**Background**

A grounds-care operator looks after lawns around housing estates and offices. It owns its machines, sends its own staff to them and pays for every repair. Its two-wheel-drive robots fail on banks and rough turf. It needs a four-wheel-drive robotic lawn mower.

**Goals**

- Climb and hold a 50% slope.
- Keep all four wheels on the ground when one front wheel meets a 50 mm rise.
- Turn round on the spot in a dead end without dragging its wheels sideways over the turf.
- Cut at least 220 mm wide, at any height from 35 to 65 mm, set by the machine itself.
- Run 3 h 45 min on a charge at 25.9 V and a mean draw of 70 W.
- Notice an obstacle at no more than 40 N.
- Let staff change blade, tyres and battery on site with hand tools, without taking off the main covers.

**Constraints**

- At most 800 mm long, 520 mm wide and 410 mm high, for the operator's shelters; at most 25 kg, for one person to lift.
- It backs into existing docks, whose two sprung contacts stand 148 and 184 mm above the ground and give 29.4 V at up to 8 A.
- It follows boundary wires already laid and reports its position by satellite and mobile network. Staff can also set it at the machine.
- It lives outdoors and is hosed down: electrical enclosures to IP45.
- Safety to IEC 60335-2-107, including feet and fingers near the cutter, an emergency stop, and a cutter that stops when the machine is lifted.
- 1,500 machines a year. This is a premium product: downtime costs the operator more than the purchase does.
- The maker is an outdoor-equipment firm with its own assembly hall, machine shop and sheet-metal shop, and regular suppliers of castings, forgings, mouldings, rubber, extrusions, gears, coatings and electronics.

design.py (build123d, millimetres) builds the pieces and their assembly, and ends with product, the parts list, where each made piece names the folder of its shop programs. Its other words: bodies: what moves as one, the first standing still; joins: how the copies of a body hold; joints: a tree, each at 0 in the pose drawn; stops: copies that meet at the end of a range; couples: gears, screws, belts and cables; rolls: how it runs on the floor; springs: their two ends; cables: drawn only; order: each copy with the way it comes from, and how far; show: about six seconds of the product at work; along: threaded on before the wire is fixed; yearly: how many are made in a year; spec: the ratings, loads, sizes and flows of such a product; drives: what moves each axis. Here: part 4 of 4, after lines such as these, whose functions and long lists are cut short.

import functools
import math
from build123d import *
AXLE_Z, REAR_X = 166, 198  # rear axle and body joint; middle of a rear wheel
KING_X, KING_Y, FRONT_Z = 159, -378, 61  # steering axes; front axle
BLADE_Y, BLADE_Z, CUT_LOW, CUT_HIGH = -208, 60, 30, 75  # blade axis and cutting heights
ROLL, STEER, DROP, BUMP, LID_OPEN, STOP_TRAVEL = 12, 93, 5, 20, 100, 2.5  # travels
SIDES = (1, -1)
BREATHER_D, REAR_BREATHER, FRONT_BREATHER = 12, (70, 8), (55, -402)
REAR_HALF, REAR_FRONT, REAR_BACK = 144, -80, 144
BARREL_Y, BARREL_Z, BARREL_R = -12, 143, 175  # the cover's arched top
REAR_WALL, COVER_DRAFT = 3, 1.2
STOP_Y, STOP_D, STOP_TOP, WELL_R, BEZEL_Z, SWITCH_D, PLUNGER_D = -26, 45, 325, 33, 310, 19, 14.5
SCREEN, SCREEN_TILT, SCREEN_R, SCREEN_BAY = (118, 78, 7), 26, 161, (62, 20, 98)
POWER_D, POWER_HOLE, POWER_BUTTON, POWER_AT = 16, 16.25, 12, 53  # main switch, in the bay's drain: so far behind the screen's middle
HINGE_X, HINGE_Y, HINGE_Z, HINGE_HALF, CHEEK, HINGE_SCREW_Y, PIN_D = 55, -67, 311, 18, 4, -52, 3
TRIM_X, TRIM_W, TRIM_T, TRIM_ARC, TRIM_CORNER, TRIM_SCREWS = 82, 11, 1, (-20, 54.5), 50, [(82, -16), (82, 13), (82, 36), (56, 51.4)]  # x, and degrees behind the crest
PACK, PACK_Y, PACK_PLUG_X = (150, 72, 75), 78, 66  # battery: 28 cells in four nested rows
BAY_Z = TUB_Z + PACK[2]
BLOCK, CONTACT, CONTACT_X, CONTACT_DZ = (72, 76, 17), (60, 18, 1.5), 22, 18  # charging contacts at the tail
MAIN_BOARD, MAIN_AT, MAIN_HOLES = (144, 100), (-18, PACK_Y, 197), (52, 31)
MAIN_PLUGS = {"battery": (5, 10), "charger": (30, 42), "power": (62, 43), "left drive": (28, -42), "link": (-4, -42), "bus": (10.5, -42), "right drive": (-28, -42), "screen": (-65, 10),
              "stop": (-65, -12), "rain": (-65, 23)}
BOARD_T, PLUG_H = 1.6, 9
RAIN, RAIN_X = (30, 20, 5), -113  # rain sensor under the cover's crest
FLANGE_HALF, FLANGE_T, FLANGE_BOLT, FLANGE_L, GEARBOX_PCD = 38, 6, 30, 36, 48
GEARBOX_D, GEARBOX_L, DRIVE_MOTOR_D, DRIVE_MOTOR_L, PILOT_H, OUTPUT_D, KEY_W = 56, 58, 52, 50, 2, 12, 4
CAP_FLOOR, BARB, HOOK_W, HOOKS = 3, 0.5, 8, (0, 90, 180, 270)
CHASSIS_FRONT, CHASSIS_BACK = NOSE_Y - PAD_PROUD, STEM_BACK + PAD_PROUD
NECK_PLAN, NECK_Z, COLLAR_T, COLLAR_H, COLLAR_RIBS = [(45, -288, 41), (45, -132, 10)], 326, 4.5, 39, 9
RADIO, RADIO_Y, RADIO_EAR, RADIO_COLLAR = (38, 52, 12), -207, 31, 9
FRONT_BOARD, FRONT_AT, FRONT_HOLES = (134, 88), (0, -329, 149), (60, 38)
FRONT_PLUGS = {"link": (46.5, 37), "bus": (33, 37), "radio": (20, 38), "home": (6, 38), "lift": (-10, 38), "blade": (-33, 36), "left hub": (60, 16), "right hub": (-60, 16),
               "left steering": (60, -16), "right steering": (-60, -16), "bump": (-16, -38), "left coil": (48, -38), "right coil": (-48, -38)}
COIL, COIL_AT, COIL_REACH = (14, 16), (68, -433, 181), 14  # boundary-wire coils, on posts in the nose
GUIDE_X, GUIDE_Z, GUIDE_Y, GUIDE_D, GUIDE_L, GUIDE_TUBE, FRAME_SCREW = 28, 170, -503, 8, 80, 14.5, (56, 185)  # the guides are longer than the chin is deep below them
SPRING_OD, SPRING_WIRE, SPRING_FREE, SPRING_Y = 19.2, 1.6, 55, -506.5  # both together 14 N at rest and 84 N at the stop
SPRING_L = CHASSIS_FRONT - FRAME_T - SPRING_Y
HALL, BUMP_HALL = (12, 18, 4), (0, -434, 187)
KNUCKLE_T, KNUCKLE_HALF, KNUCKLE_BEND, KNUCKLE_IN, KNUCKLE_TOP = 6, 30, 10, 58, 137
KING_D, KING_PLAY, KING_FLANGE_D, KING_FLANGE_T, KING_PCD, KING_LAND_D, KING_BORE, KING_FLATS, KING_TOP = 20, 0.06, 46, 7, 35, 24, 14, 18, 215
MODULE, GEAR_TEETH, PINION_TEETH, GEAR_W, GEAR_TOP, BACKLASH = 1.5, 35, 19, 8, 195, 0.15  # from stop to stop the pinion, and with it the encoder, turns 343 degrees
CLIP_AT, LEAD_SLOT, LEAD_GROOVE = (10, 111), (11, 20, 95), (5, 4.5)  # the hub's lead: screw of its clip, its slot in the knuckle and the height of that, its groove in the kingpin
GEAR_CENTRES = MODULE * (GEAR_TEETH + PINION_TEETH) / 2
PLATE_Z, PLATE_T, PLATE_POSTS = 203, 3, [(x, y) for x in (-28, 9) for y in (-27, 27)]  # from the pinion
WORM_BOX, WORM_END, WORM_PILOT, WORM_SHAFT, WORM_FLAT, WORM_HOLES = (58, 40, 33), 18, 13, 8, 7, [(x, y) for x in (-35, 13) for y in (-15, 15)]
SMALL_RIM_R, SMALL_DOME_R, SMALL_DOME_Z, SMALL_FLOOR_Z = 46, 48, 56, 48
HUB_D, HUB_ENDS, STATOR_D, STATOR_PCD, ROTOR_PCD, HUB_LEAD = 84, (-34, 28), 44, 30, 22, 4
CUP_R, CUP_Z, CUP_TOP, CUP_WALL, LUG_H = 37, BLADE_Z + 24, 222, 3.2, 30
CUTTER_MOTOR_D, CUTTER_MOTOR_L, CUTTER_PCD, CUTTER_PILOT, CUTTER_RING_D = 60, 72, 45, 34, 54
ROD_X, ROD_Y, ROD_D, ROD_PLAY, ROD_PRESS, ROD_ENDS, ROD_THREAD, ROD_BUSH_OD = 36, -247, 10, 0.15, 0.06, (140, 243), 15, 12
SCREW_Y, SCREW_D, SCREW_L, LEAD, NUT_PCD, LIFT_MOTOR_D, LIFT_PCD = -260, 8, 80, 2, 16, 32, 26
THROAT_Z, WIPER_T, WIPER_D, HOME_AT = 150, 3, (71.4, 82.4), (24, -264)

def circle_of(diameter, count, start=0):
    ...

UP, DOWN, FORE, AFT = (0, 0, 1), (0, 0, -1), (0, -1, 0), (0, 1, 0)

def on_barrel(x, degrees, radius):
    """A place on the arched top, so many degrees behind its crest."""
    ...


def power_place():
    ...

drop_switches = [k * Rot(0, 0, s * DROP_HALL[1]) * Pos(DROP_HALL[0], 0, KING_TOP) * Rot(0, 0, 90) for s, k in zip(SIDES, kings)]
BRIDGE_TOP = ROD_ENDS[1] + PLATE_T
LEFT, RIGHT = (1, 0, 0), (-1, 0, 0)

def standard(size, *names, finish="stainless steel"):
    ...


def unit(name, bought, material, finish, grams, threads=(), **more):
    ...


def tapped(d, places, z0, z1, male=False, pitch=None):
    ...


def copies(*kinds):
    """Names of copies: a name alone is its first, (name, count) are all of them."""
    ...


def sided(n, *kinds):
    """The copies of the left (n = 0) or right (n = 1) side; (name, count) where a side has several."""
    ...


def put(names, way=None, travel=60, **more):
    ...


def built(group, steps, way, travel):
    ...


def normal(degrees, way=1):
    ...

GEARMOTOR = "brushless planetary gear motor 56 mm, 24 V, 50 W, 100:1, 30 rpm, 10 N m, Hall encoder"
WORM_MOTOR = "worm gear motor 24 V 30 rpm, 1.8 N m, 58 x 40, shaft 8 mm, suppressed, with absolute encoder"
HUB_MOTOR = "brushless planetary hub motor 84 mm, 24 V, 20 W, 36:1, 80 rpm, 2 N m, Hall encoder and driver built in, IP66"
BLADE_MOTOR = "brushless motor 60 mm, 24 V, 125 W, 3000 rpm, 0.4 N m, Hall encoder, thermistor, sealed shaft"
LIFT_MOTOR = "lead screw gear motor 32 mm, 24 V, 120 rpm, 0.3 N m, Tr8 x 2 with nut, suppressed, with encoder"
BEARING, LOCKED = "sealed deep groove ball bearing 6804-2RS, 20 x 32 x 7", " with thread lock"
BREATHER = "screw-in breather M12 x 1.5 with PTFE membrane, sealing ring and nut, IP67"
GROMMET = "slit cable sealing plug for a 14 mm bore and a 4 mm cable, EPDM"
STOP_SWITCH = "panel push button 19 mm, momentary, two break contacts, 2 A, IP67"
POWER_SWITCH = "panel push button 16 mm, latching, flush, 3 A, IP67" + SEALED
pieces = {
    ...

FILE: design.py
    **standard("ORING 24x2", "Pivot O-ring", finish="black rubber"), **standard("ORING 19x2", "Stop O-ring", finish="black rubber"), **standard("ORING 5x1.5", "Bolt O-ring", "Pivot bolt O-ring", finish="black rubber"),
    **unit("Breather", BREATHER, "PA6", "black plastic", 2.5, tapped(BREATHER_D, [(0, 0)], 0, -10, True, 1.5)), **unit("Breather nut", BREATHER, "PA6", "black plastic", 0.8, tapped(BREATHER_D, [(0, 0)], 0, -5, False, 1.5)),
    **unit("Lead clip", "nylon P-clip 4 mm, 10 wide, M4, black", "pa6", "black plastic", 0.55, flexible=True),
    **unit("Rain sensor", "capacitive rain sensor 5 V, switching output, potted, with adhesive pad", "PBT-GF30", "black plastic", 5),
    **unit("Axle bearing inner", BEARING, "bearing steel 100Cr6", "steel", 6), **unit("Axle bearing outer", BEARING, "bearing steel 100Cr6", "steel", 12),
    **unit("Wheel washer", "thick washer DIN 6340 8.4 x 23 x 4", "stainless steel 304", "stainless steel", 11.4), **unit("Spindle washer", "large washer ISO 7093 M5 x 15", "stainless steel 304", "stainless steel", 1.5),
    **unit("Axle seal", "rotary shaft seal 20 x 30 x 7, type A, nbr", "rubber", "black rubber", 6), **unit("Kingpin seal", "rotary shaft seal 24 x 35 x 7, type A, nbr", "rubber", "black rubber", 7),
    **unit("Kingpin bush", "flanged plain bush 20 x 23 x 11.5, flange 30, plastic", "filled pa6 with solid lubricant", "dark grey plastic", 2.3),
    **unit("Pivot bush", "flanged plain bush 25 x 28 x 21.5, flange 35, plastic", "filled pa6 with solid lubricant", "dark grey plastic", 4.65),
    **unit("Rod bush", "flanged plain bush 10 x 12 x 10, flange 18, plastic", "filled pa6 with solid lubricant", "dark grey plastic", 0.7),
    **unit("Pivot circlip", "shaft circlip DIN 471 25 x 1.2, groove 23.9 x 1.3", "spring steel", "blackened spring steel", 1.8, flexible=True),
    **unit("Kingpin circlip", "shaft circlip DIN 471 20 x 1.2, groove 19 x 1.3", "spring steel", "blackened spring steel", 1.3, flexible=True),
    **unit("Kingpin grommet", GROMMET, "rubber EPDM", "black rubber", 2.5), **unit("Radio grommet", GROMMET, "rubber EPDM", "black rubber", 2.5),
    **unit("Roll buffer", "rubber buffer sleeve 8 x 15 x 13, EPDM", "rubber EPDM", "black rubber", 2), **unit("Ring terminal", "ring terminal M4, 2.5 mm2", "brass", "tin", 1),
    **unit("Guide screw", "shoulder screw 8 x 80, M6, ISO 7379, A2" + LOCKED, "stainless steel 304", "stainless steel", 39, tapped(6, [(0, 0)], -2.6, -11, True, 1)),
    **unit("Battery", "lithium-ion battery pack 25.9 V 13.8 Ah, 7S4P, with protection board and thermistor", "PC-ABS", "dark grey plastic", 1650),
    **unit("Touchscreen", "touch display module 4.3 inch, 5 V, serial, with cover glass and bonding gasket", "glass", "black glass", 110),
    **unit("Radio module", "GNSS, LTE and Bluetooth module with antennas, 5 V, serial", "ABS", "black plastic", 40), **unit("Hall switch", "Hall switch 5 V, slotted flange, potted", "PBT-GF30", "black plastic", 3),
    **unit("Stop switch", STOP_SWITCH, "stainless steel 304", "stainless steel", 22, tapped(SWITCH_D, [(0, 0)], 0, -18, True, 1)), **unit("Stop switch plunger", STOP_SWITCH, "stainless steel 304", "stainless steel", 6),
    **unit("Stop switch nut", STOP_SWITCH, "nickel brass", "nickel", 4, tapped(SWITCH_D, [(0, 0)], 0, -3, False, 1)),
    **unit("Power switch", POWER_SWITCH, "stainless steel 304", "stainless steel", 13.7, tapped(POWER_D, [(0, 0)], 0, -15, True, 1)), **unit("Power switch button", POWER_SWITCH, "stainless steel 304", "stainless steel", 2.3),
    **unit("Power switch nut", POWER_SWITCH, "nickel brass", "nickel", 2.4, tapped(POWER_D, [(0, 0)], 0, -3, False, 1)),
    **unit("Rear gearmotor", GEARMOTOR, "steel", "steel", 1200, tapped(4, circle_of(GEARBOX_PCD, 4), 0, -10)), **unit("Rear gearmotor shaft", GEARMOTOR, "steel C45", "steel", 35),
    **unit("Steering motor", WORM_MOTOR, "zinc alloy", "zinc alloy", 400, tapped(4, WORM_HOLES, 0, -6)), **unit("Steering motor shaft", WORM_MOTOR, "steel", "steel", 18),
    **unit("Hub motor stator", HUB_MOTOR, "aluminium", "black paint", 420, tapped(5, circle_of(STATOR_PCD, 4, 45), -KNUCKLE_IN, 12 - KNUCKLE_IN)),
    **unit("Hub motor drum", HUB_MOTOR, "aluminium", "black paint", 330, tapped(4, circle_of(ROTOR_PCD, 3), SMALL_FLOOR_Z - CAP_FLOOR, SMALL_FLOOR_Z - CAP_FLOOR - 11)),
    **unit("Blade motor", BLADE_MOTOR, "aluminium", "black paint", 680, tapped(4, circle_of(CUTTER_PCD, 6), 0, 7)),
    **unit("Blade motor shaft", BLADE_MOTOR, "stainless steel 420", "steel", 70, tapped(5, [(0, 0)], BLADE_Z + 0.5 - CUP_Z - CUP_WALL, BLADE_Z + 16.5 - CUP_Z - CUP_WALL)),
    **unit("Lift motor", LIFT_MOTOR, "steel", "steel", 190, tapped(3, circle_of(LIFT_PCD, 2, 90), 0, 6)),
    **unit("Lift screw", LIFT_MOTOR, "stainless steel 304", "steel", 30, tapped(SCREW_D, [(0, 0)], -3, -SCREW_L, True, LEAD)),
    **unit("Lift nut", LIFT_MOTOR, "brass", "brass", 14, tapped(SCREW_D, [(0, 0)], 0, -15, False, LEAD) + tapped(3, circle_of(NUT_PCD, 2), 0, -3.5)),
}

bodies = {
    "rear body": ["Rear tub-1"],
    "front body": copies("Front chassis", "Front gasket", "Front cover", ("Front cover screw", 8), "Top trim", ("Top trim screw", 6), "Badge", "Turret collar", "Turret cap", ("Turret screw", 4), "Turret pad", "Radio module",
                         ("Radio screw", 2), "Radio grommet", "Deck", ("Deck screw", 6), "Front board", ("Front board screw", 4), "Pivot", "Pivot circlip", ("Pivot screw", 4), ("Pivot nut", 4), "Bumper frame", ("Frame screw", 2),
                         "Pivot nut plate", ("Pivot bolt O-ring", 4), ("Wire coil", 2), ("Coil screw", 2), ("Drop switch standoff", 2), ("Drop switch screw", 2),
                         ("Bumper spring", 2), ("Hall switch", 4), "Bump switch screw", "Home switch screw", "Home switch nut", ("Kingpin bush", 4), ("Kingpin seal", 2), ("Motor plate", 2), ("Steering motor", 2),
                         ("Steering motor screw", 8), ("Plate screw", 8), "Cup wiper", ("Guide rod", 2), ("Rod screw", 4), "Lift bridge", "Lift motor", ("Lift motor screw", 2))
    + ["Pivot O-ring-2", "Breather-2", "Breather nut-2"],
    "bumper": copies("Bumper", ("Bumper insert", 2), ("Guide screw", 2), "Magnet insert", "Bumper magnet", "Magnet screw"),
    "cutter": copies("Motor cup", ("Rod bush", 4), "Lift nut", ("Lift nut screw", 2), "Blade motor", ("Blade motor screw", 3), "Motor O-ring", "Magnet", "Cooling disc", ("Cooling disc screw", 3)),
    "lift screw": copies("Lift screw"),
    "blade": copies("Blade motor shaft", "Blade hub", "Hub set screw", "Spindle washer", "Spindle screw", "Star blade", ("Blade screw", 4)),
    "lid": copies("Display lid"),
    "stop button": copies("Stop switch plunger", "Stop button cap"),
    "power button": copies("Power switch button"),
}
joints = [
    {"name": "body joint", "type": "hinge", "on": "rear body", "moves": "front body", "at": [0, REAR_FRONT, AXLE_Z], "axis": AFT, "range": [-ROLL, ROLL], "holds_by": "load"},  # passive: the ground sets it
    {"name": "cutting height", "type": "slide", "on": "front body", "moves": "cutter", "at": [0, ROD_Y, CUP_TOP], "axis": UP, "range": [CUT_LOW - BLADE_Z, CUT_HIGH - BLADE_Z]},
    {"name": "lift screw", "type": "hinge", "on": "front body", "moves": "lift screw", "at": [0, SCREW_Y, BRIDGE_TOP], "axis": UP},
    {"name": "blade", "type": "hinge", "on": "cutter", "moves": "blade", "at": [0, BLADE_Y, CUP_Z], "axis": UP},
    {"name": "bumper", "type": "slide", "on": "front body", "moves": "bumper", "at": [0, CHASSIS_FRONT, GUIDE_Z], "axis": AFT, "range": [0, BUMP]},  # it also swings 2 degrees about a barb
    {"name": "lid", "type": "hinge", "on": "rear body", "moves": "lid", "at": [0, HINGE_Y, HINGE_Z], "axis": LEFT, "range": [0, LID_OPEN], "holds_by": "hand"},  # a flap: its weight keeps it shut, or open on its heels
    {"name": "stop button", "type": "slide", "on": "rear body", "moves": "stop button", "at": [0, STOP_Y, BEZEL_Z], "axis": DOWN, "range": [0, STOP_TRAVEL]},
    {"name": "power button", "type": "slide", "on": "rear body", "moves": "power button", "at": list(power_place().position), "axis": normal(SCREEN_TILT, -1), "range": [0, STOP_TRAVEL]},
]
couples = [{"follows": "lift screw", "drive": "cutting height", "ratio": -360 / LEAD, "between": ["Lift screw-1", "Lift nut-1"], "unit": True}]
drives = [{"joint": "cutting height", "by": ["Lift motor-1", "Lift screw-1"], "rated": 120, "peak": 250, "speed": 4},
          {"joint": "blade", "by": ["Blade motor-1", "Blade motor shaft-1"], "rated": 0.4, "peak": 1, "speed": 18000}]
joins = [["Touchscreen-1", "Rear cover-1", "glue"], ["Rear gasket-1", "Rear cover-1", "glue"], ["Front gasket-1", "Front cover-1", "glue"], ["Door pad-1", "Battery door-1", "glue"],
         ["Stop button cap-1", "Stop switch plunger-1", "glue"], ["Badge-1", "Front cover-1", "glue"], ["Turret pad-1", "Turret cap-1", "glue"],
         ["Turret collar-1", "Front cover-1", "press"], ["Cup wiper-1", "Front chassis-1", "press"], ["Radio grommet-1", "Front cover-1", "press"], ["Magnet insert-1", "Bumper-1", "press"],
         ["Rain sensor-1", "Rear cover-1", "glue"], ["Magnet-1", "Motor cup-1", "glue"], *[[bush, "Motor cup-1", "glue"] for bush in copies(("Rod bush", 4))],
         *[[name, f"Nut plate-{k // 4 + 1}", "press"] for k, name in enumerate(copies(("Flange nut", 8), ("Housing nut", 4)))], *[[name, "Pivot nut plate-1", "press"] for name in copies(("Pivot nut", 4))]]
rear_steps, front_steps, wheel_steps, steering_stops = [], [], [], []


def plate_steps(plate, nuts, way):
    return built(plate.lower(), [put(plate), put(nuts, way, 15)], UP, 100)


for n, (s, side) in enumerate(zip(SIDES, ("left", "right"))):
    one, out, inward = lambda name: f"{name}-{n + 1}", (s, 0, 0), (-s, 0, 0)
    axle = [[f"Axle bearing {race}-{2 * n + k}" for race in ("inner", "outer")] for k in (1, 2)]
    bushes = sided(n, ("Kingpin bush", 2))
    bodies |= {
        f"{side} rear wheel": sided(n, "Rear shaft", "Rear gearmotor shaft", ("Axle bearing inner", 2), "Rear rim", "Hub insert", "Rear tyre", "Bead ring", ("Ring screw", 8), "Wheel disc", ("Disc screw", 8), "Wheel washer", "Wheel bolt", "Rear hub cap"),
        f"{side} steering gear": sided(n, "Steering gear", "Steering stop pin"),
        f"{side} knuckle": sided(n, "Kingpin", "Kingpin circlip", "Kingpin magnet", "Kingpin grommet", "Knuckle", ("Knuckle screw", 4), "Hub motor stator", ("Stator screw", 4), "Lead clip", "Clip screw", "Clip nut"),
        f"{side} pinion": sided(n, "Steering pinion", "Pinion set screw", "Steering motor shaft"),
        f"{side} front wheel": sided(n, "Hub motor drum", "Front rim", "Front tyre", ("Front rim screw", 3), "Front hub cap"),
    }
    joints += [
        {"name": f"{side} rear wheel", "type": "hinge", "on": "rear body", "moves": f"{side} rear wheel", "at": [s * REAR_X, 0, AXLE_Z], "axis": LEFT},
        {"name": f"{side} steering", "type": "hinge", "on": "front body", "moves": f"{side} steering gear", "at": [s * KING_X, KING_Y, GEAR_TOP], "axis": UP, "range": [-STEER, STEER]},
        {"name": f"{side} wheel drop", "type": "slide", "on": f"{side} steering gear", "moves": f"{side} knuckle", "at": [s * KING_X, KING_Y, GEAR_TOP], "axis": DOWN, "range": [0, DROP], "holds_by": "load"},
        {"name": f"{side} pinion", "type": "hinge", "on": "front body", "moves": f"{side} pinion", "at": [s * (KING_X - GEAR_CENTRES), KING_Y, PLATE_Z], "axis": UP},
        {"name": f"{side} front wheel", "type": "hinge", "on": f"{side} knuckle", "moves": f"{side} front wheel", "at": [s * KING_X, KING_Y, FRONT_Z], "axis": LEFT},
    ]
    couples += [{"follows": f"{side} pinion", "drive": f"{side} steering", "ratio": -GEAR_TEETH / PINION_TEETH, "between": sided(n, "Steering pinion", "Steering gear")}]
    steering_stops += [*[{"joint": f"{side} steering", "at": end, "between": sided(n, "Steering stop pin", "Motor plate")} for end in (-STEER, STEER)],
                       {"joint": f"{side} wheel drop", "at": 0, "between": [one("Kingpin"), bushes[0]]}, {"joint": f"{side} wheel drop", "at": DROP, "between": sided(n, "Kingpin circlip", "Steering gear")}]
    drives += [{"joint": f"{side} rear wheel", "by": sided(n, "Rear gearmotor", "Rear gearmotor shaft"), "rated": 9, "peak": 15, "speed": 180},
               {"joint": f"{side} steering", "by": sided(n, "Steering motor", "Steering motor shaft"), "rated": 3.2, "peak": 5, "speed": 90},
               {"joint": f"{side} front wheel", "by": sided(n, "Hub motor stator", "Hub motor drum"), "rated": 2, "peak": 4, "speed": 480}]
    joins += [[one(a), b if b[-1].isdigit() else one(b), how] for a, b, how in (
        ("Hinge pin", "Hinge base", "press"), ("Axle seal", "Motor flange", "press"), ("Rear rim", "Hub insert", "overmould"), ("Rear hub cap", "Rear rim", "snap"), ("Front hub cap", "Front rim", "snap"),
        ("Front tyre", "Front rim", "press"), ("Kingpin seal", "Front chassis-1", "press"), ("Kingpin grommet", "Kingpin", "press"), ("Pivot bush", "Pivot housing-1", "press"),
        ("Roll buffer", "Pivot housing-1", "press"), ("Bumper insert", "Bumper-1", "press"), ("Guide rod", "Front chassis-1", "press"), ("Steering stop pin", "Steering gear", "press"),
        ("Drop switch standoff", "Motor plate", "press"), ("Kingpin circlip", "Kingpin", "snap"))]
    joins += [[inner, one("Rear shaft"), "press"] for inner, _ in axle] + [[bush, "Front chassis-1", "press"] for bush in bushes]
    # each bearing is pressed up to the shaft's collar by a sleeve on its inner ring; the axle then slides into the flange, with a greased fitting cone over its hexagon for the seal's lip
    axle_steps = built(f"{side} axle", [put(one("Rear shaft")), put(axle[1], out), put(axle[0], inward)], inward, 80)
    rear_steps += [
        *plate_steps(one("Nut plate"), sided(n, ("Flange nut", 4)), inward),
        *built(f"{side} drive", [put(one("Motor flange")), put(one("Axle seal"), inward), *axle_steps, put(one("Wave washer"), inward),
                                 put(sided(n, "Rear gearmotor", "Rear gearmotor shaft"), inward), put(sided(n, ("Gearbox screw", 4)), out), put(sided(n, "Flange O-ring", ("Bolt O-ring", 4)), inward, 130)], out, 130),
        *built(f"{side} fender", [put(one("Fender stay")), put(f"{side.title()} fender-1", out), put(sided(n, ("Fender screw", 2)), inward), put(sided(n, ("Fender nut", 2)), out, 15)], out, 80),
        put(sided(n, ("Flange screw", 4)), out)]
    front_steps += [  # the hub's plug goes through the knuckle's slot and up the kingpin before these two are screwed together
        put(bushes[0], DOWN), put(bushes[1], UP), put(one("Kingpin seal"), DOWN),
        *built(f"{side} leg", [put(one("Knuckle")), put(one("Kingpin"), UP), put(sided(n, ("Knuckle screw", 4)), DOWN, 30), put(sided(n, "Hub motor stator", "Hub motor drum"), out, 100),
                               put(sided(n, ("Stator screw", 4)), inward, 20), put(one("Lead clip"), inward, 20), put(one("Clip screw"), inward, 25), put(one("Clip nut"), out, 15)], DOWN, 90),
        *built(f"{side} gear", [put(one("Steering gear")), put(one("Steering stop pin"), UP)], UP, 60),
        *built(f"{side} steering drive", [put(one("Motor plate")), put(one("Drop switch standoff"), DOWN, 20), put(sided(n, "Steering motor", "Steering motor shaft"), UP), put(sided(n, ("Steering motor screw", 4)), DOWN),
                                          put(one("Steering pinion"), DOWN), put(one("Pinion set screw"), out, 20)], UP, 60),
        put(sided(n, ("Plate screw", 4)), UP), put(one("Kingpin circlip"), UP), put(one("Kingpin magnet"), UP), put(one("Kingpin grommet"), UP), put(f"Hall switch-{n + 3}", UP), put(one("Drop switch screw"), UP)]
    wheel_steps += [
        *built(f"{side} small wheel", [put(one("Front rim")), put(one("Front tyre"), inward, 100)], out, 100), put(sided(n, ("Front rim screw", 3)), out), put(one("Front hub cap"), out),
        *built(f"{side} large wheel", [put(one("Hub insert")), put(one("Rear rim"), out), put(one("Rear tyre"), out, 80), put(one("Bead ring"), out), put(sided(n, ("Ring screw", 8)), out),
                                       put(one("Wheel disc"), inward), put(sided(n, ("Disc screw", 8)), inward)], out, 100),
        put(one("Wheel washer"), out), put(one("Wheel bolt"), out), put(one("Rear hub cap"), out)]


def contact_steps(n, studs):
    """The first of a contact's studs carries its terminal."""
    on = lambda name: [f"{name}-{k}" for k in studs]
    return [put(on("Stud nut"), AFT), put(f"Charging contact-{n}", AFT), put(on("Contact screw"), AFT), put(on("Sealing nut"), FORE, 15), put(on("Ring terminal")[0], FORE, 12), put(on("Contact nut"), FORE, 12)]


order = [
    put("Rear tub-1"), put("Breather-1", DOWN), put("Breather nut-1", UP, 120),
    *plate_steps("Nut plate-3", copies(("Housing nut", 4)), AFT),
    *built("joint housing", [put("Pivot housing-1"), put("Pivot bush-1", AFT), put("Pivot O-ring-1", FORE), put("Pivot bush-2", FORE), put(copies(("Roll buffer", 2)), FORE),
                             put(sided(2, "Flange O-ring", ("Bolt O-ring", 4)), AFT)], FORE, 60),
    put(copies(("Housing screw", 4)), FORE), put("Contact block-1", AFT),
    *contact_steps(1, (2, 3)), *contact_steps(2, (1, 4)),
    *rear_steps, put("Main board-1", UP), put(copies(("Main board screw", 4)), UP),
    *built("front body", [
        put("Front chassis-1"), put("Breather-2", DOWN), put("Breather nut-2", UP), *plate_steps("Pivot nut plate-1", copies(("Pivot nut", 4)), FORE),
        put(["Pivot O-ring-2", *copies(("Pivot bolt O-ring", 4))], AFT), put("Pivot-1", AFT), put(copies(("Pivot screw", 4)), AFT),
        *built("sprung bumper", [put("Bumper-1"), put(copies(("Bumper insert", 2), "Magnet insert"), AFT), put("Bumper magnet-1", AFT), put("Magnet screw-1", AFT), put(copies(("Bumper spring", 2)), AFT),
                                 put("Bumper frame-1", AFT), put(copies(("Guide screw", 2)), AFT, 100)], DOWN, 90), put(copies(("Frame screw", 2)), AFT, 20),
        put(copies("Hall switch", ("Wire coil", 2)), UP), put(copies("Bump switch screw", ("Coil screw", 2)), UP), put("Front board-1", UP, 90), put(copies(("Front board screw", 4)), UP, 90), *front_steps,
        put(copies(("Guide rod", 2)), UP, 80), put(copies(("Rod screw", 2)), DOWN),
        *built("cutter", [put("Motor cup-1"), put(copies(("Rod bush", 2)), UP), put(["Rod bush-3", "Rod bush-4"], DOWN), put("Magnet-1", UP), put("Lift nut-1", DOWN), put(copies(("Lift nut screw", 2)), UP),
                          put("Motor O-ring-1", UP, 170), put(copies("Blade motor", "Blade motor shaft"), UP, 170), put(copies(("Blade motor screw", 3)), DOWN)], UP, 200),
        *built("lift drive", [put("Lift bridge-1"), put(copies("Lift motor", "Lift screw"), UP, 100), put(copies(("Lift motor screw", 2)), DOWN), put("Hall switch-2", UP), put("Home switch screw-1", UP),
                              put("Home switch nut-1", DOWN)], UP, 100),
        put(["Rod screw-3", "Rod screw-4"], UP),
        *built("front top", [put("Front cover-1"), put("Top trim-1", UP, 120), put(copies(("Top trim screw", 6)), DOWN), put("Badge-1", UP), put("Turret collar-1", UP), put("Radio module-1", UP), put(copies(("Radio screw", 2)), UP),
                             put("Radio grommet-1", DOWN, 140), put("Turret cap-1", UP), put(copies(("Turret screw", 4)), DOWN, 140), put("Turret pad-1", UP), put("Front gasket-1", DOWN)], UP, 130),
        put(copies(("Front cover screw", 8)), DOWN, 120), put("Cup wiper-1", DOWN, 80), put("Deck-1", DOWN, 150), put(copies(("Deck screw", 6)), DOWN, 90)], FORE, 100),
    put("Pivot circlip-1", AFT, 15),
    *built("rear top", [
        put("Rear cover-1"), put("Touchscreen-1", UP), put("Rain sensor-1", DOWN, 120), put("Trim strip-1", UP),
        *[step for k, (_, a) in enumerate(TRIM_SCREWS) for step in (put(sided(k, ("Strip screw", 2)), normal(a)), put(sided(k, ("Strip nut", 2)), normal(a, -1), 15))],
        put(copies("Power switch", "Power switch button"), normal(SCREEN_TILT)), put("Power switch nut-1", normal(SCREEN_TILT, -1), 35),
        put("Stop O-ring-1", UP), put("Stop bezel-1", UP), put("Head O-ring-1", UP), put(copies("Stop switch", "Stop switch plunger"), UP), put("Stop switch nut-1", DOWN), put("Stop button cap-1", UP),
        *built("hinged lid", [put("Display lid-1"), put(copies(("Hinge base", 2)), DOWN), put("Hinge pin-1", LEFT), put("Hinge pin-2", RIGHT)], UP, 60), put(copies(("Hinge screw", 2)), DOWN),
        put("Rear gasket-1", DOWN)], UP, 150),
    put(copies(("Rear cover screw", 4)), DOWN, 200), put("Rear guard-1", DOWN), put(copies(("Guard screw", 4)), DOWN), *wheel_steps,
    put("Battery-1", DOWN, 100), *built("door", [put("Battery door-1"), put("Door pad-1", UP)], DOWN, 60), put(copies(("Door screw", 4)), DOWN),
    put("Cooling disc-1", DOWN), put(copies(("Cooling disc screw", 3)), DOWN),
    put("Blade hub-1", DOWN), put("Spindle washer-1", DOWN), put("Spindle screw-1", DOWN), put("Hub set screw-1", LEFT, 20), put("Star blade-1", DOWN), put(copies(("Blade screw", 4)), DOWN),
]

# Rails: MAIN, 25.9 V from the pack through a 30 A fuse; CHG, 29.4 V 8 A from the tail's contacts through a 10 A fuse and an ideal diode; BAT, MAIN behind a 2 A fuse and the latching main switch, for the logic
# and the relay's coil; MOT, MAIN behind a 30 A relay whose coil runs through the stop button's break contact, so that either switch cuts every drive. MOT is filled through 47 ohms before the relay closes, and is
# measured, so that a welded contact shows. 12 V 0.1 A for the gate drivers; 5 V 2 A from a step-down converter; 3.3 V 0.3 A on each board.
# Peaks on MOT: blade 16 A, rear wheels 2 x 5 A, hubs 2 x 2 A: 30 A. Steering and lift (3 x 2.4 A) wait while the blade takes more than 8 A; the link bears all of the front body's peaks at once, 27 A.
# Main board: two three-phase bridges with Hall inputs for the rear gearmotors, one 8-core cable each; touchscreen (5 V, serial); rain sensor (5 V); the stop button's second contact, on which the
# controller brakes the motors and keeps the relay off until a new start; buzzer; an accelerometer for tilt.
# Two cables pass the pivot with their plugs on: the link (MOT and ground, XT30) and the bus (BAT, ground and CAN). The front board makes its own 12 V, 5 V and 3.3 V.
# Front board: a three-phase bridge with Hall and thermistor inputs for the blade; three H-bridges with encoder inputs for the two steering motors and the lift; MOT behind a 3 A fuse, speed, direction and
# tacho lines for each hub motor, down its kingpin; bump, home and two wheel-drop Hall switches (5 V); radio module (5 V, serial); two boundary-wire coils in the nose.
# Lift sensor: a lifted front wheel takes its magnet away from the switch over its kingpin (the field there falls from 50 mT to none), and the blade is braked; a broken lead reads the same, as it does at the bumper. On slopes over 20 degrees,
# where the nose grows light, a dropped wheel counts once it also spins free. Plugs that a lead can reach differ in family or number of ways.
# The leads of the pack and of both covers lie in loops, so that each comes off far enough to be unplugged.
# No axis has a brake: worms and screw lock themselves, and the rear bridges short their windings.
REAR, FRONT = "rear body", "front body"


def cable(d, start, *way, end):
    """start and end are (body, point, direction); between them (body, point) or the same, each passed on the line between its neighbours."""
    stops = [start, *way, end]
    heading = lambda k: stops[k][2] if len(stops[k]) > 2 else sum(((Vector(stops[j + 1][1]) - Vector(stops[j][1])).normalized() for j in (k - 1, k)), Vector())
    return {"d": d, "finish": "black rubber", "through": [[stop[0], list(stop[1]), [round(v, 3) for v in Vector(heading(k)).normalized()]] for k, stop in enumerate(stops)]}


def plug(name, lift=0, aft=0):
    body, (x, y, z), (dx, dy) = (REAR, MAIN_AT, MAIN_PLUGS[name[5:]]) if name.startswith("main ") else (FRONT, FRONT_AT, FRONT_PLUGS[name])
    return body, (x + dx, y + dy + aft, z + BOARD_T + PLUG_H + lift), DOWN


MOTOR_END, TERMINAL_Y = REAR_HALF - GEARBOX_L - DRIVE_MOTOR_L, REAR_BACK - 9
cables = [
    cable(8, (REAR, (PACK_PLUG_X, PACK_Y, BAY_Z + 9), UP), (REAR, (PACK_PLUG_X, PACK_Y, 216), UP), (REAR, (78, 52, 246), FORE), (REAR, (50, 24, 252), RIGHT), (REAR, (14, 40, 250)), (REAR, (-8, 66, 238)), end=plug("main battery")),
    cable(3, (REAR, tuple((power_place() * Pos(0, 0, -33)).position), normal(SCREEN_TILT, -1)), (REAR, (12, 86, 225), LEFT), (REAR, (44, 90, 234)), (REAR, (74, 106, 238), AFT), (REAR, (58, 122, 232), RIGHT), end=plug("main power")),
    cable(2.8, (REAR, (CONTACT_X, TERMINAL_Y, AXLE_Z + CONTACT_DZ + 16), UP), (REAR, (CONTACT_X + 4, TERMINAL_Y + 0.5, 216), UP), (REAR, (19, 129, 226), (-1, -0.9, 0)), end=plug("main charger", aft=2.7)),
    cable(2.8, (REAR, (CONTACT_X, TERMINAL_Y - 0.4, AXLE_Z - CONTACT_DZ + 16), UP), (REAR, (32, 134, 188), UP), (REAR, (36, 132, 212), UP), (REAR, (24, 124.6, 227), (-1, -0.6, 0)), end=plug("main charger", aft=-2.7)),
    cable(5.5, (REAR, (MOTOR_END, -4, AXLE_Z), RIGHT), (REAR, (17, -4, 186), UP), (REAR, (16, -4, 210), UP), (REAR, (14, 16, 230), AFT), end=plug("main left drive")),
    cable(5.5, (REAR, (-MOTOR_END, 4, AXLE_Z), LEFT), (REAR, (-17, 4, 186), UP), (REAR, (-19, 4, 208), UP), (REAR, (-34, 20, 229)), end=plug("main right drive")),
    cable(4, (REAR, (0, STOP_Y, BEZEL_Z - 30), DOWN), (REAR, (-22, -30, 256), RIGHT), (REAR, (-80, -28, 254), RIGHT), (REAR, (-116, 6, 250), AFT), (REAR, (-104, 48, 238)), end=plug("main stop")),
    cable(4, (REAR, tuple(on_barrel(0, SCREEN_TILT, SCREEN_R).position), DOWN), (REAR, (0, 58.5, 274), DOWN), (REAR, (-10, 40, 254)), (REAR, (-46, 14, 254), RIGHT), (REAR, (-84, 46, 256), AFT), end=plug("main screen")),
    cable(3, (REAR, (RAIN_X, BARREL_Y, BARREL_Z + BARREL_R - REAR_WALL - RAIN[2]), DOWN), (REAR, (-100, -30, 284)), (REAR, (-70, -36, 274), LEFT), (REAR, (-44, -4, 272), AFT), (REAR, (-52, 40, 268)), (REAR, (-64, 88, 238)),
          end=plug("main rain")),
    cable(8, (*plug("main link")[:2], UP), (REAR, (-12, 6, 240), FORE), (REAR, (0, -25, 209), DOWN), (REAR, (0, -25, 194), DOWN), (REAR, (0, -50, AXLE_Z + 3), FORE), (FRONT, (0, -108, AXLE_Z + 3), FORE),
          (FRONT, (24, -148, 171)), (FRONT, (49.7, -190, 171), FORE), (FRONT, (49.7, -220, 173), FORE), (FRONT, (49.7, -263, 188), FORE), end=plug("link")),
    cable(5, (*plug("main bus")[:2], UP), (REAR, (-3, 10, 231), FORE), (REAR, (0, -16, 206), DOWN), (REAR, (0, -16, 194), DOWN), (REAR, (0, -48, AXLE_Z - 4.5), FORE), (FRONT, (0, -108, AXLE_Z - 4.5), FORE),
          (FRONT, (24, -148, 163.5)), (FRONT, (49.7, -190, 163.5), FORE), (FRONT, (49.7, -220, 165), FORE), (FRONT, (49.7, -254, 174), FORE), (FRONT, (42, -278, 180)), end=plug("bus")),
    cable(6, ("cutter", (0, BLADE_Y + 10, CUP_Z + CUP_WALL + CUTTER_MOTOR_L), UP), ("cutter", (0, BLADE_Y + 10, 240), UP), (FRONT, (-14, -176, 268)), (FRONT, (-40, -164, 236), DOWN),
          (FRONT, (-49.7, -196, 178), FORE), (FRONT, (-49.7, -262, 186), FORE), end=plug("blade")),
    cable(4, (FRONT, (-14, SCREW_Y, BRIDGE_TOP + 52), RIGHT), (FRONT, (-29, -263, 282), DOWN), (FRONT, (-25, -276, 260)), (FRONT, (-19, -291, 236), DOWN), end=plug("lift")),
    cable(HUB_LEAD, (FRONT, (0, RADIO_Y, NECK_Z), DOWN), (FRONT, (0, RADIO_Y, NECK_Z - 14), DOWN), (FRONT, (4, -184, 289), AFT), (FRONT, (22, -152, 274), LEFT), (FRONT, (42, -178, 264), FORE), (FRONT, (36, -240, 268), FORE),
          (FRONT, (29, -272, 266)), (FRONT, (26, -292, 240), DOWN), end=plug("radio")),
    cable(2.5, (FRONT, (HOME_AT[0], HOME_AT[1] - 4, BRIDGE_TOP + 2.5), FORE), (FRONT, (20, -279, 249.5)), (FRONT, (12, -291, 236), DOWN), end=plug("home")),
    cable(2.5, (FRONT, (0, BUMP_HALL[1] + 4, BUMP_HALL[2] + 2), AFT), (FRONT, (-11, -387, 187)), end=plug("bump")),
]
for s, side, switch in zip(SIDES, ("left", "right"), drop_switches):
    on_leg, outward, lead = lambda x, z, *way: (f"{side} knuckle", (s * (KING_X + x), KING_Y, z), *way), (s, 0, 0), HUB_LEAD / 2 + 1.2
    inside, outside, over = lead - KNUCKLE_IN, -lead - KNUCKLE_IN - KNUCKLE_T, KNUCKLE_TOP + LEAD_GROOVE[1] / 2
    cables += [
        cable(5, (FRONT, (s * 52, KING_Y + 15.7, PLATE_Z + PLATE_T + WORM_BOX[2] / 2), AFT), (FRONT, (s * 56, -345, 204), DOWN), end=plug(f"{side} steering")),
        cable(2.5, (FRONT, tuple((switch * Pos(0, -4, 2)).position), tuple(-switch.y_axis.direction)), (FRONT, (s * 130, -346, 217), (-s, 0, 0)), (FRONT, (s * 80, -341, 200)), end=plug(f"{side} steering", aft=4)),
        cable(3, (FRONT, (s * (COIL_AT[0] + COIL_REACH), COIL_AT[1] + COIL[0] / 2, COIL_AT[2] + COIL[1] / 2), AFT), (FRONT, (s * 62, -392, 188)), end=plug(f"{side} coil")),
        cable(HUB_LEAD, on_leg(inside, FRONT_Z + STATOR_D / 2, UP), on_leg((inside + outside) / 2, LEAD_SLOT[2], (-s * 1.5, 0, 1)), on_leg(outside, CLIP_AT[1] - 4, UP), on_leg(outside, KNUCKLE_TOP - 16, UP),
              on_leg(KNUCKLE_BEND - KNUCKLE_IN, over + 0.6, outward), on_leg(-KING_FLANGE_D / 2 - 2, over, outward), on_leg(-8, over, outward), on_leg(4, over + 12.5, UP), on_leg(0, KING_TOP - 12, UP), on_leg(0, KING_TOP + 7, UP),
              (FRONT, (s * 150, -363, 236)), (FRONT, (s * 122, -349, 232), (-s, 0, 0)), (FRONT, (s * 78, -334, 218)), plug(f"{side} hub", 26), end=plug(f"{side} hub"))]

product = {
    "name": "Four-wheel-drive robotic lawn mower",
    "yearly": 1500,
    "pieces": pieces,
    "bodies": bodies,
    "joins": joins,
    "joints": joints,
    "couples": couples,
    "drives": drives,
    "stops": [{"joint": "body joint", "at": s * ROLL, "between": ["Front chassis-1", f"Roll buffer-{n + 1}"]} for n, s in enumerate(SIDES)]
    + [{"joint": "bumper", "at": 0, "between": ["Guide screw-1", "Bumper frame-1"]}, {"joint": "bumper", "at": BUMP, "between": ["Bumper-1", "Bumper frame-1"]},
       {"joint": "cutting height", "at": CUT_LOW - BLADE_Z, "between": ["Rod bush-3", "Front chassis-1"]}, {"joint": "cutting height", "at": CUT_HIGH - BLADE_Z, "between": ["Motor cup-1", "Lift bridge-1"]},
       {"joint": "lid", "at": 0, "between": ["Display lid-1", "Rear cover-1"]}, {"joint": "lid", "at": LID_OPEN, "between": ["Display lid-1", "Hinge base-1"]}] + steering_stops,
    "springs": [{"copy": f"Bumper spring-{n + 1}", "from": ["front body", [s * GUIDE_X, SPRING_Y + SPRING_L, GUIDE_Z]], "to": ["bumper", [s * GUIDE_X, SPRING_Y, GUIDE_Z]]} for n, s in enumerate(SIDES)],
    "rolls": {"along": FORE, "wheels": [[f"{side} {end} wheel", f"{end.title()} tyre-{n + 1}"] for end in ("rear", "front") for n, side in enumerate(("left", "right"))]},
    "cables": cables,
    "order": order,
    "show": [{"move": {"cutting height": CUT_LOW - BLADE_Z, "blade": -720}, "seconds": 1.2},
             {"move": {"roll": 500, "blade": -2880}, "seconds": 2, "steady": True},
             {"move": {"bumper": BUMP, "roll": 520, "blade": -3060}, "seconds": 0.3},
             {"move": {"bumper": 0, "roll": 300, "blade": -3960, "cutting height": CUT_HIGH - BLADE_Z}, "seconds": 1},
             {"move": {"left steering": 55, "right steering": 40, "blade": -4680}, "seconds": 0.9},
             {"move": {"left steering": -40, "right steering": -55, "blade": -5760}, "seconds": 1.3},
             {"move": {"left steering": 0, "right steering": 0, "stop button": STOP_TRAVEL, "lid": 70}, "seconds": 0.9}],
    "spec": {"size": [474, 695, 358], "grams": 22000,
             "volts": 25.9, "watts": 70, "run_hours": 3.75, "ip": 45, "use": "outdoor"},
}
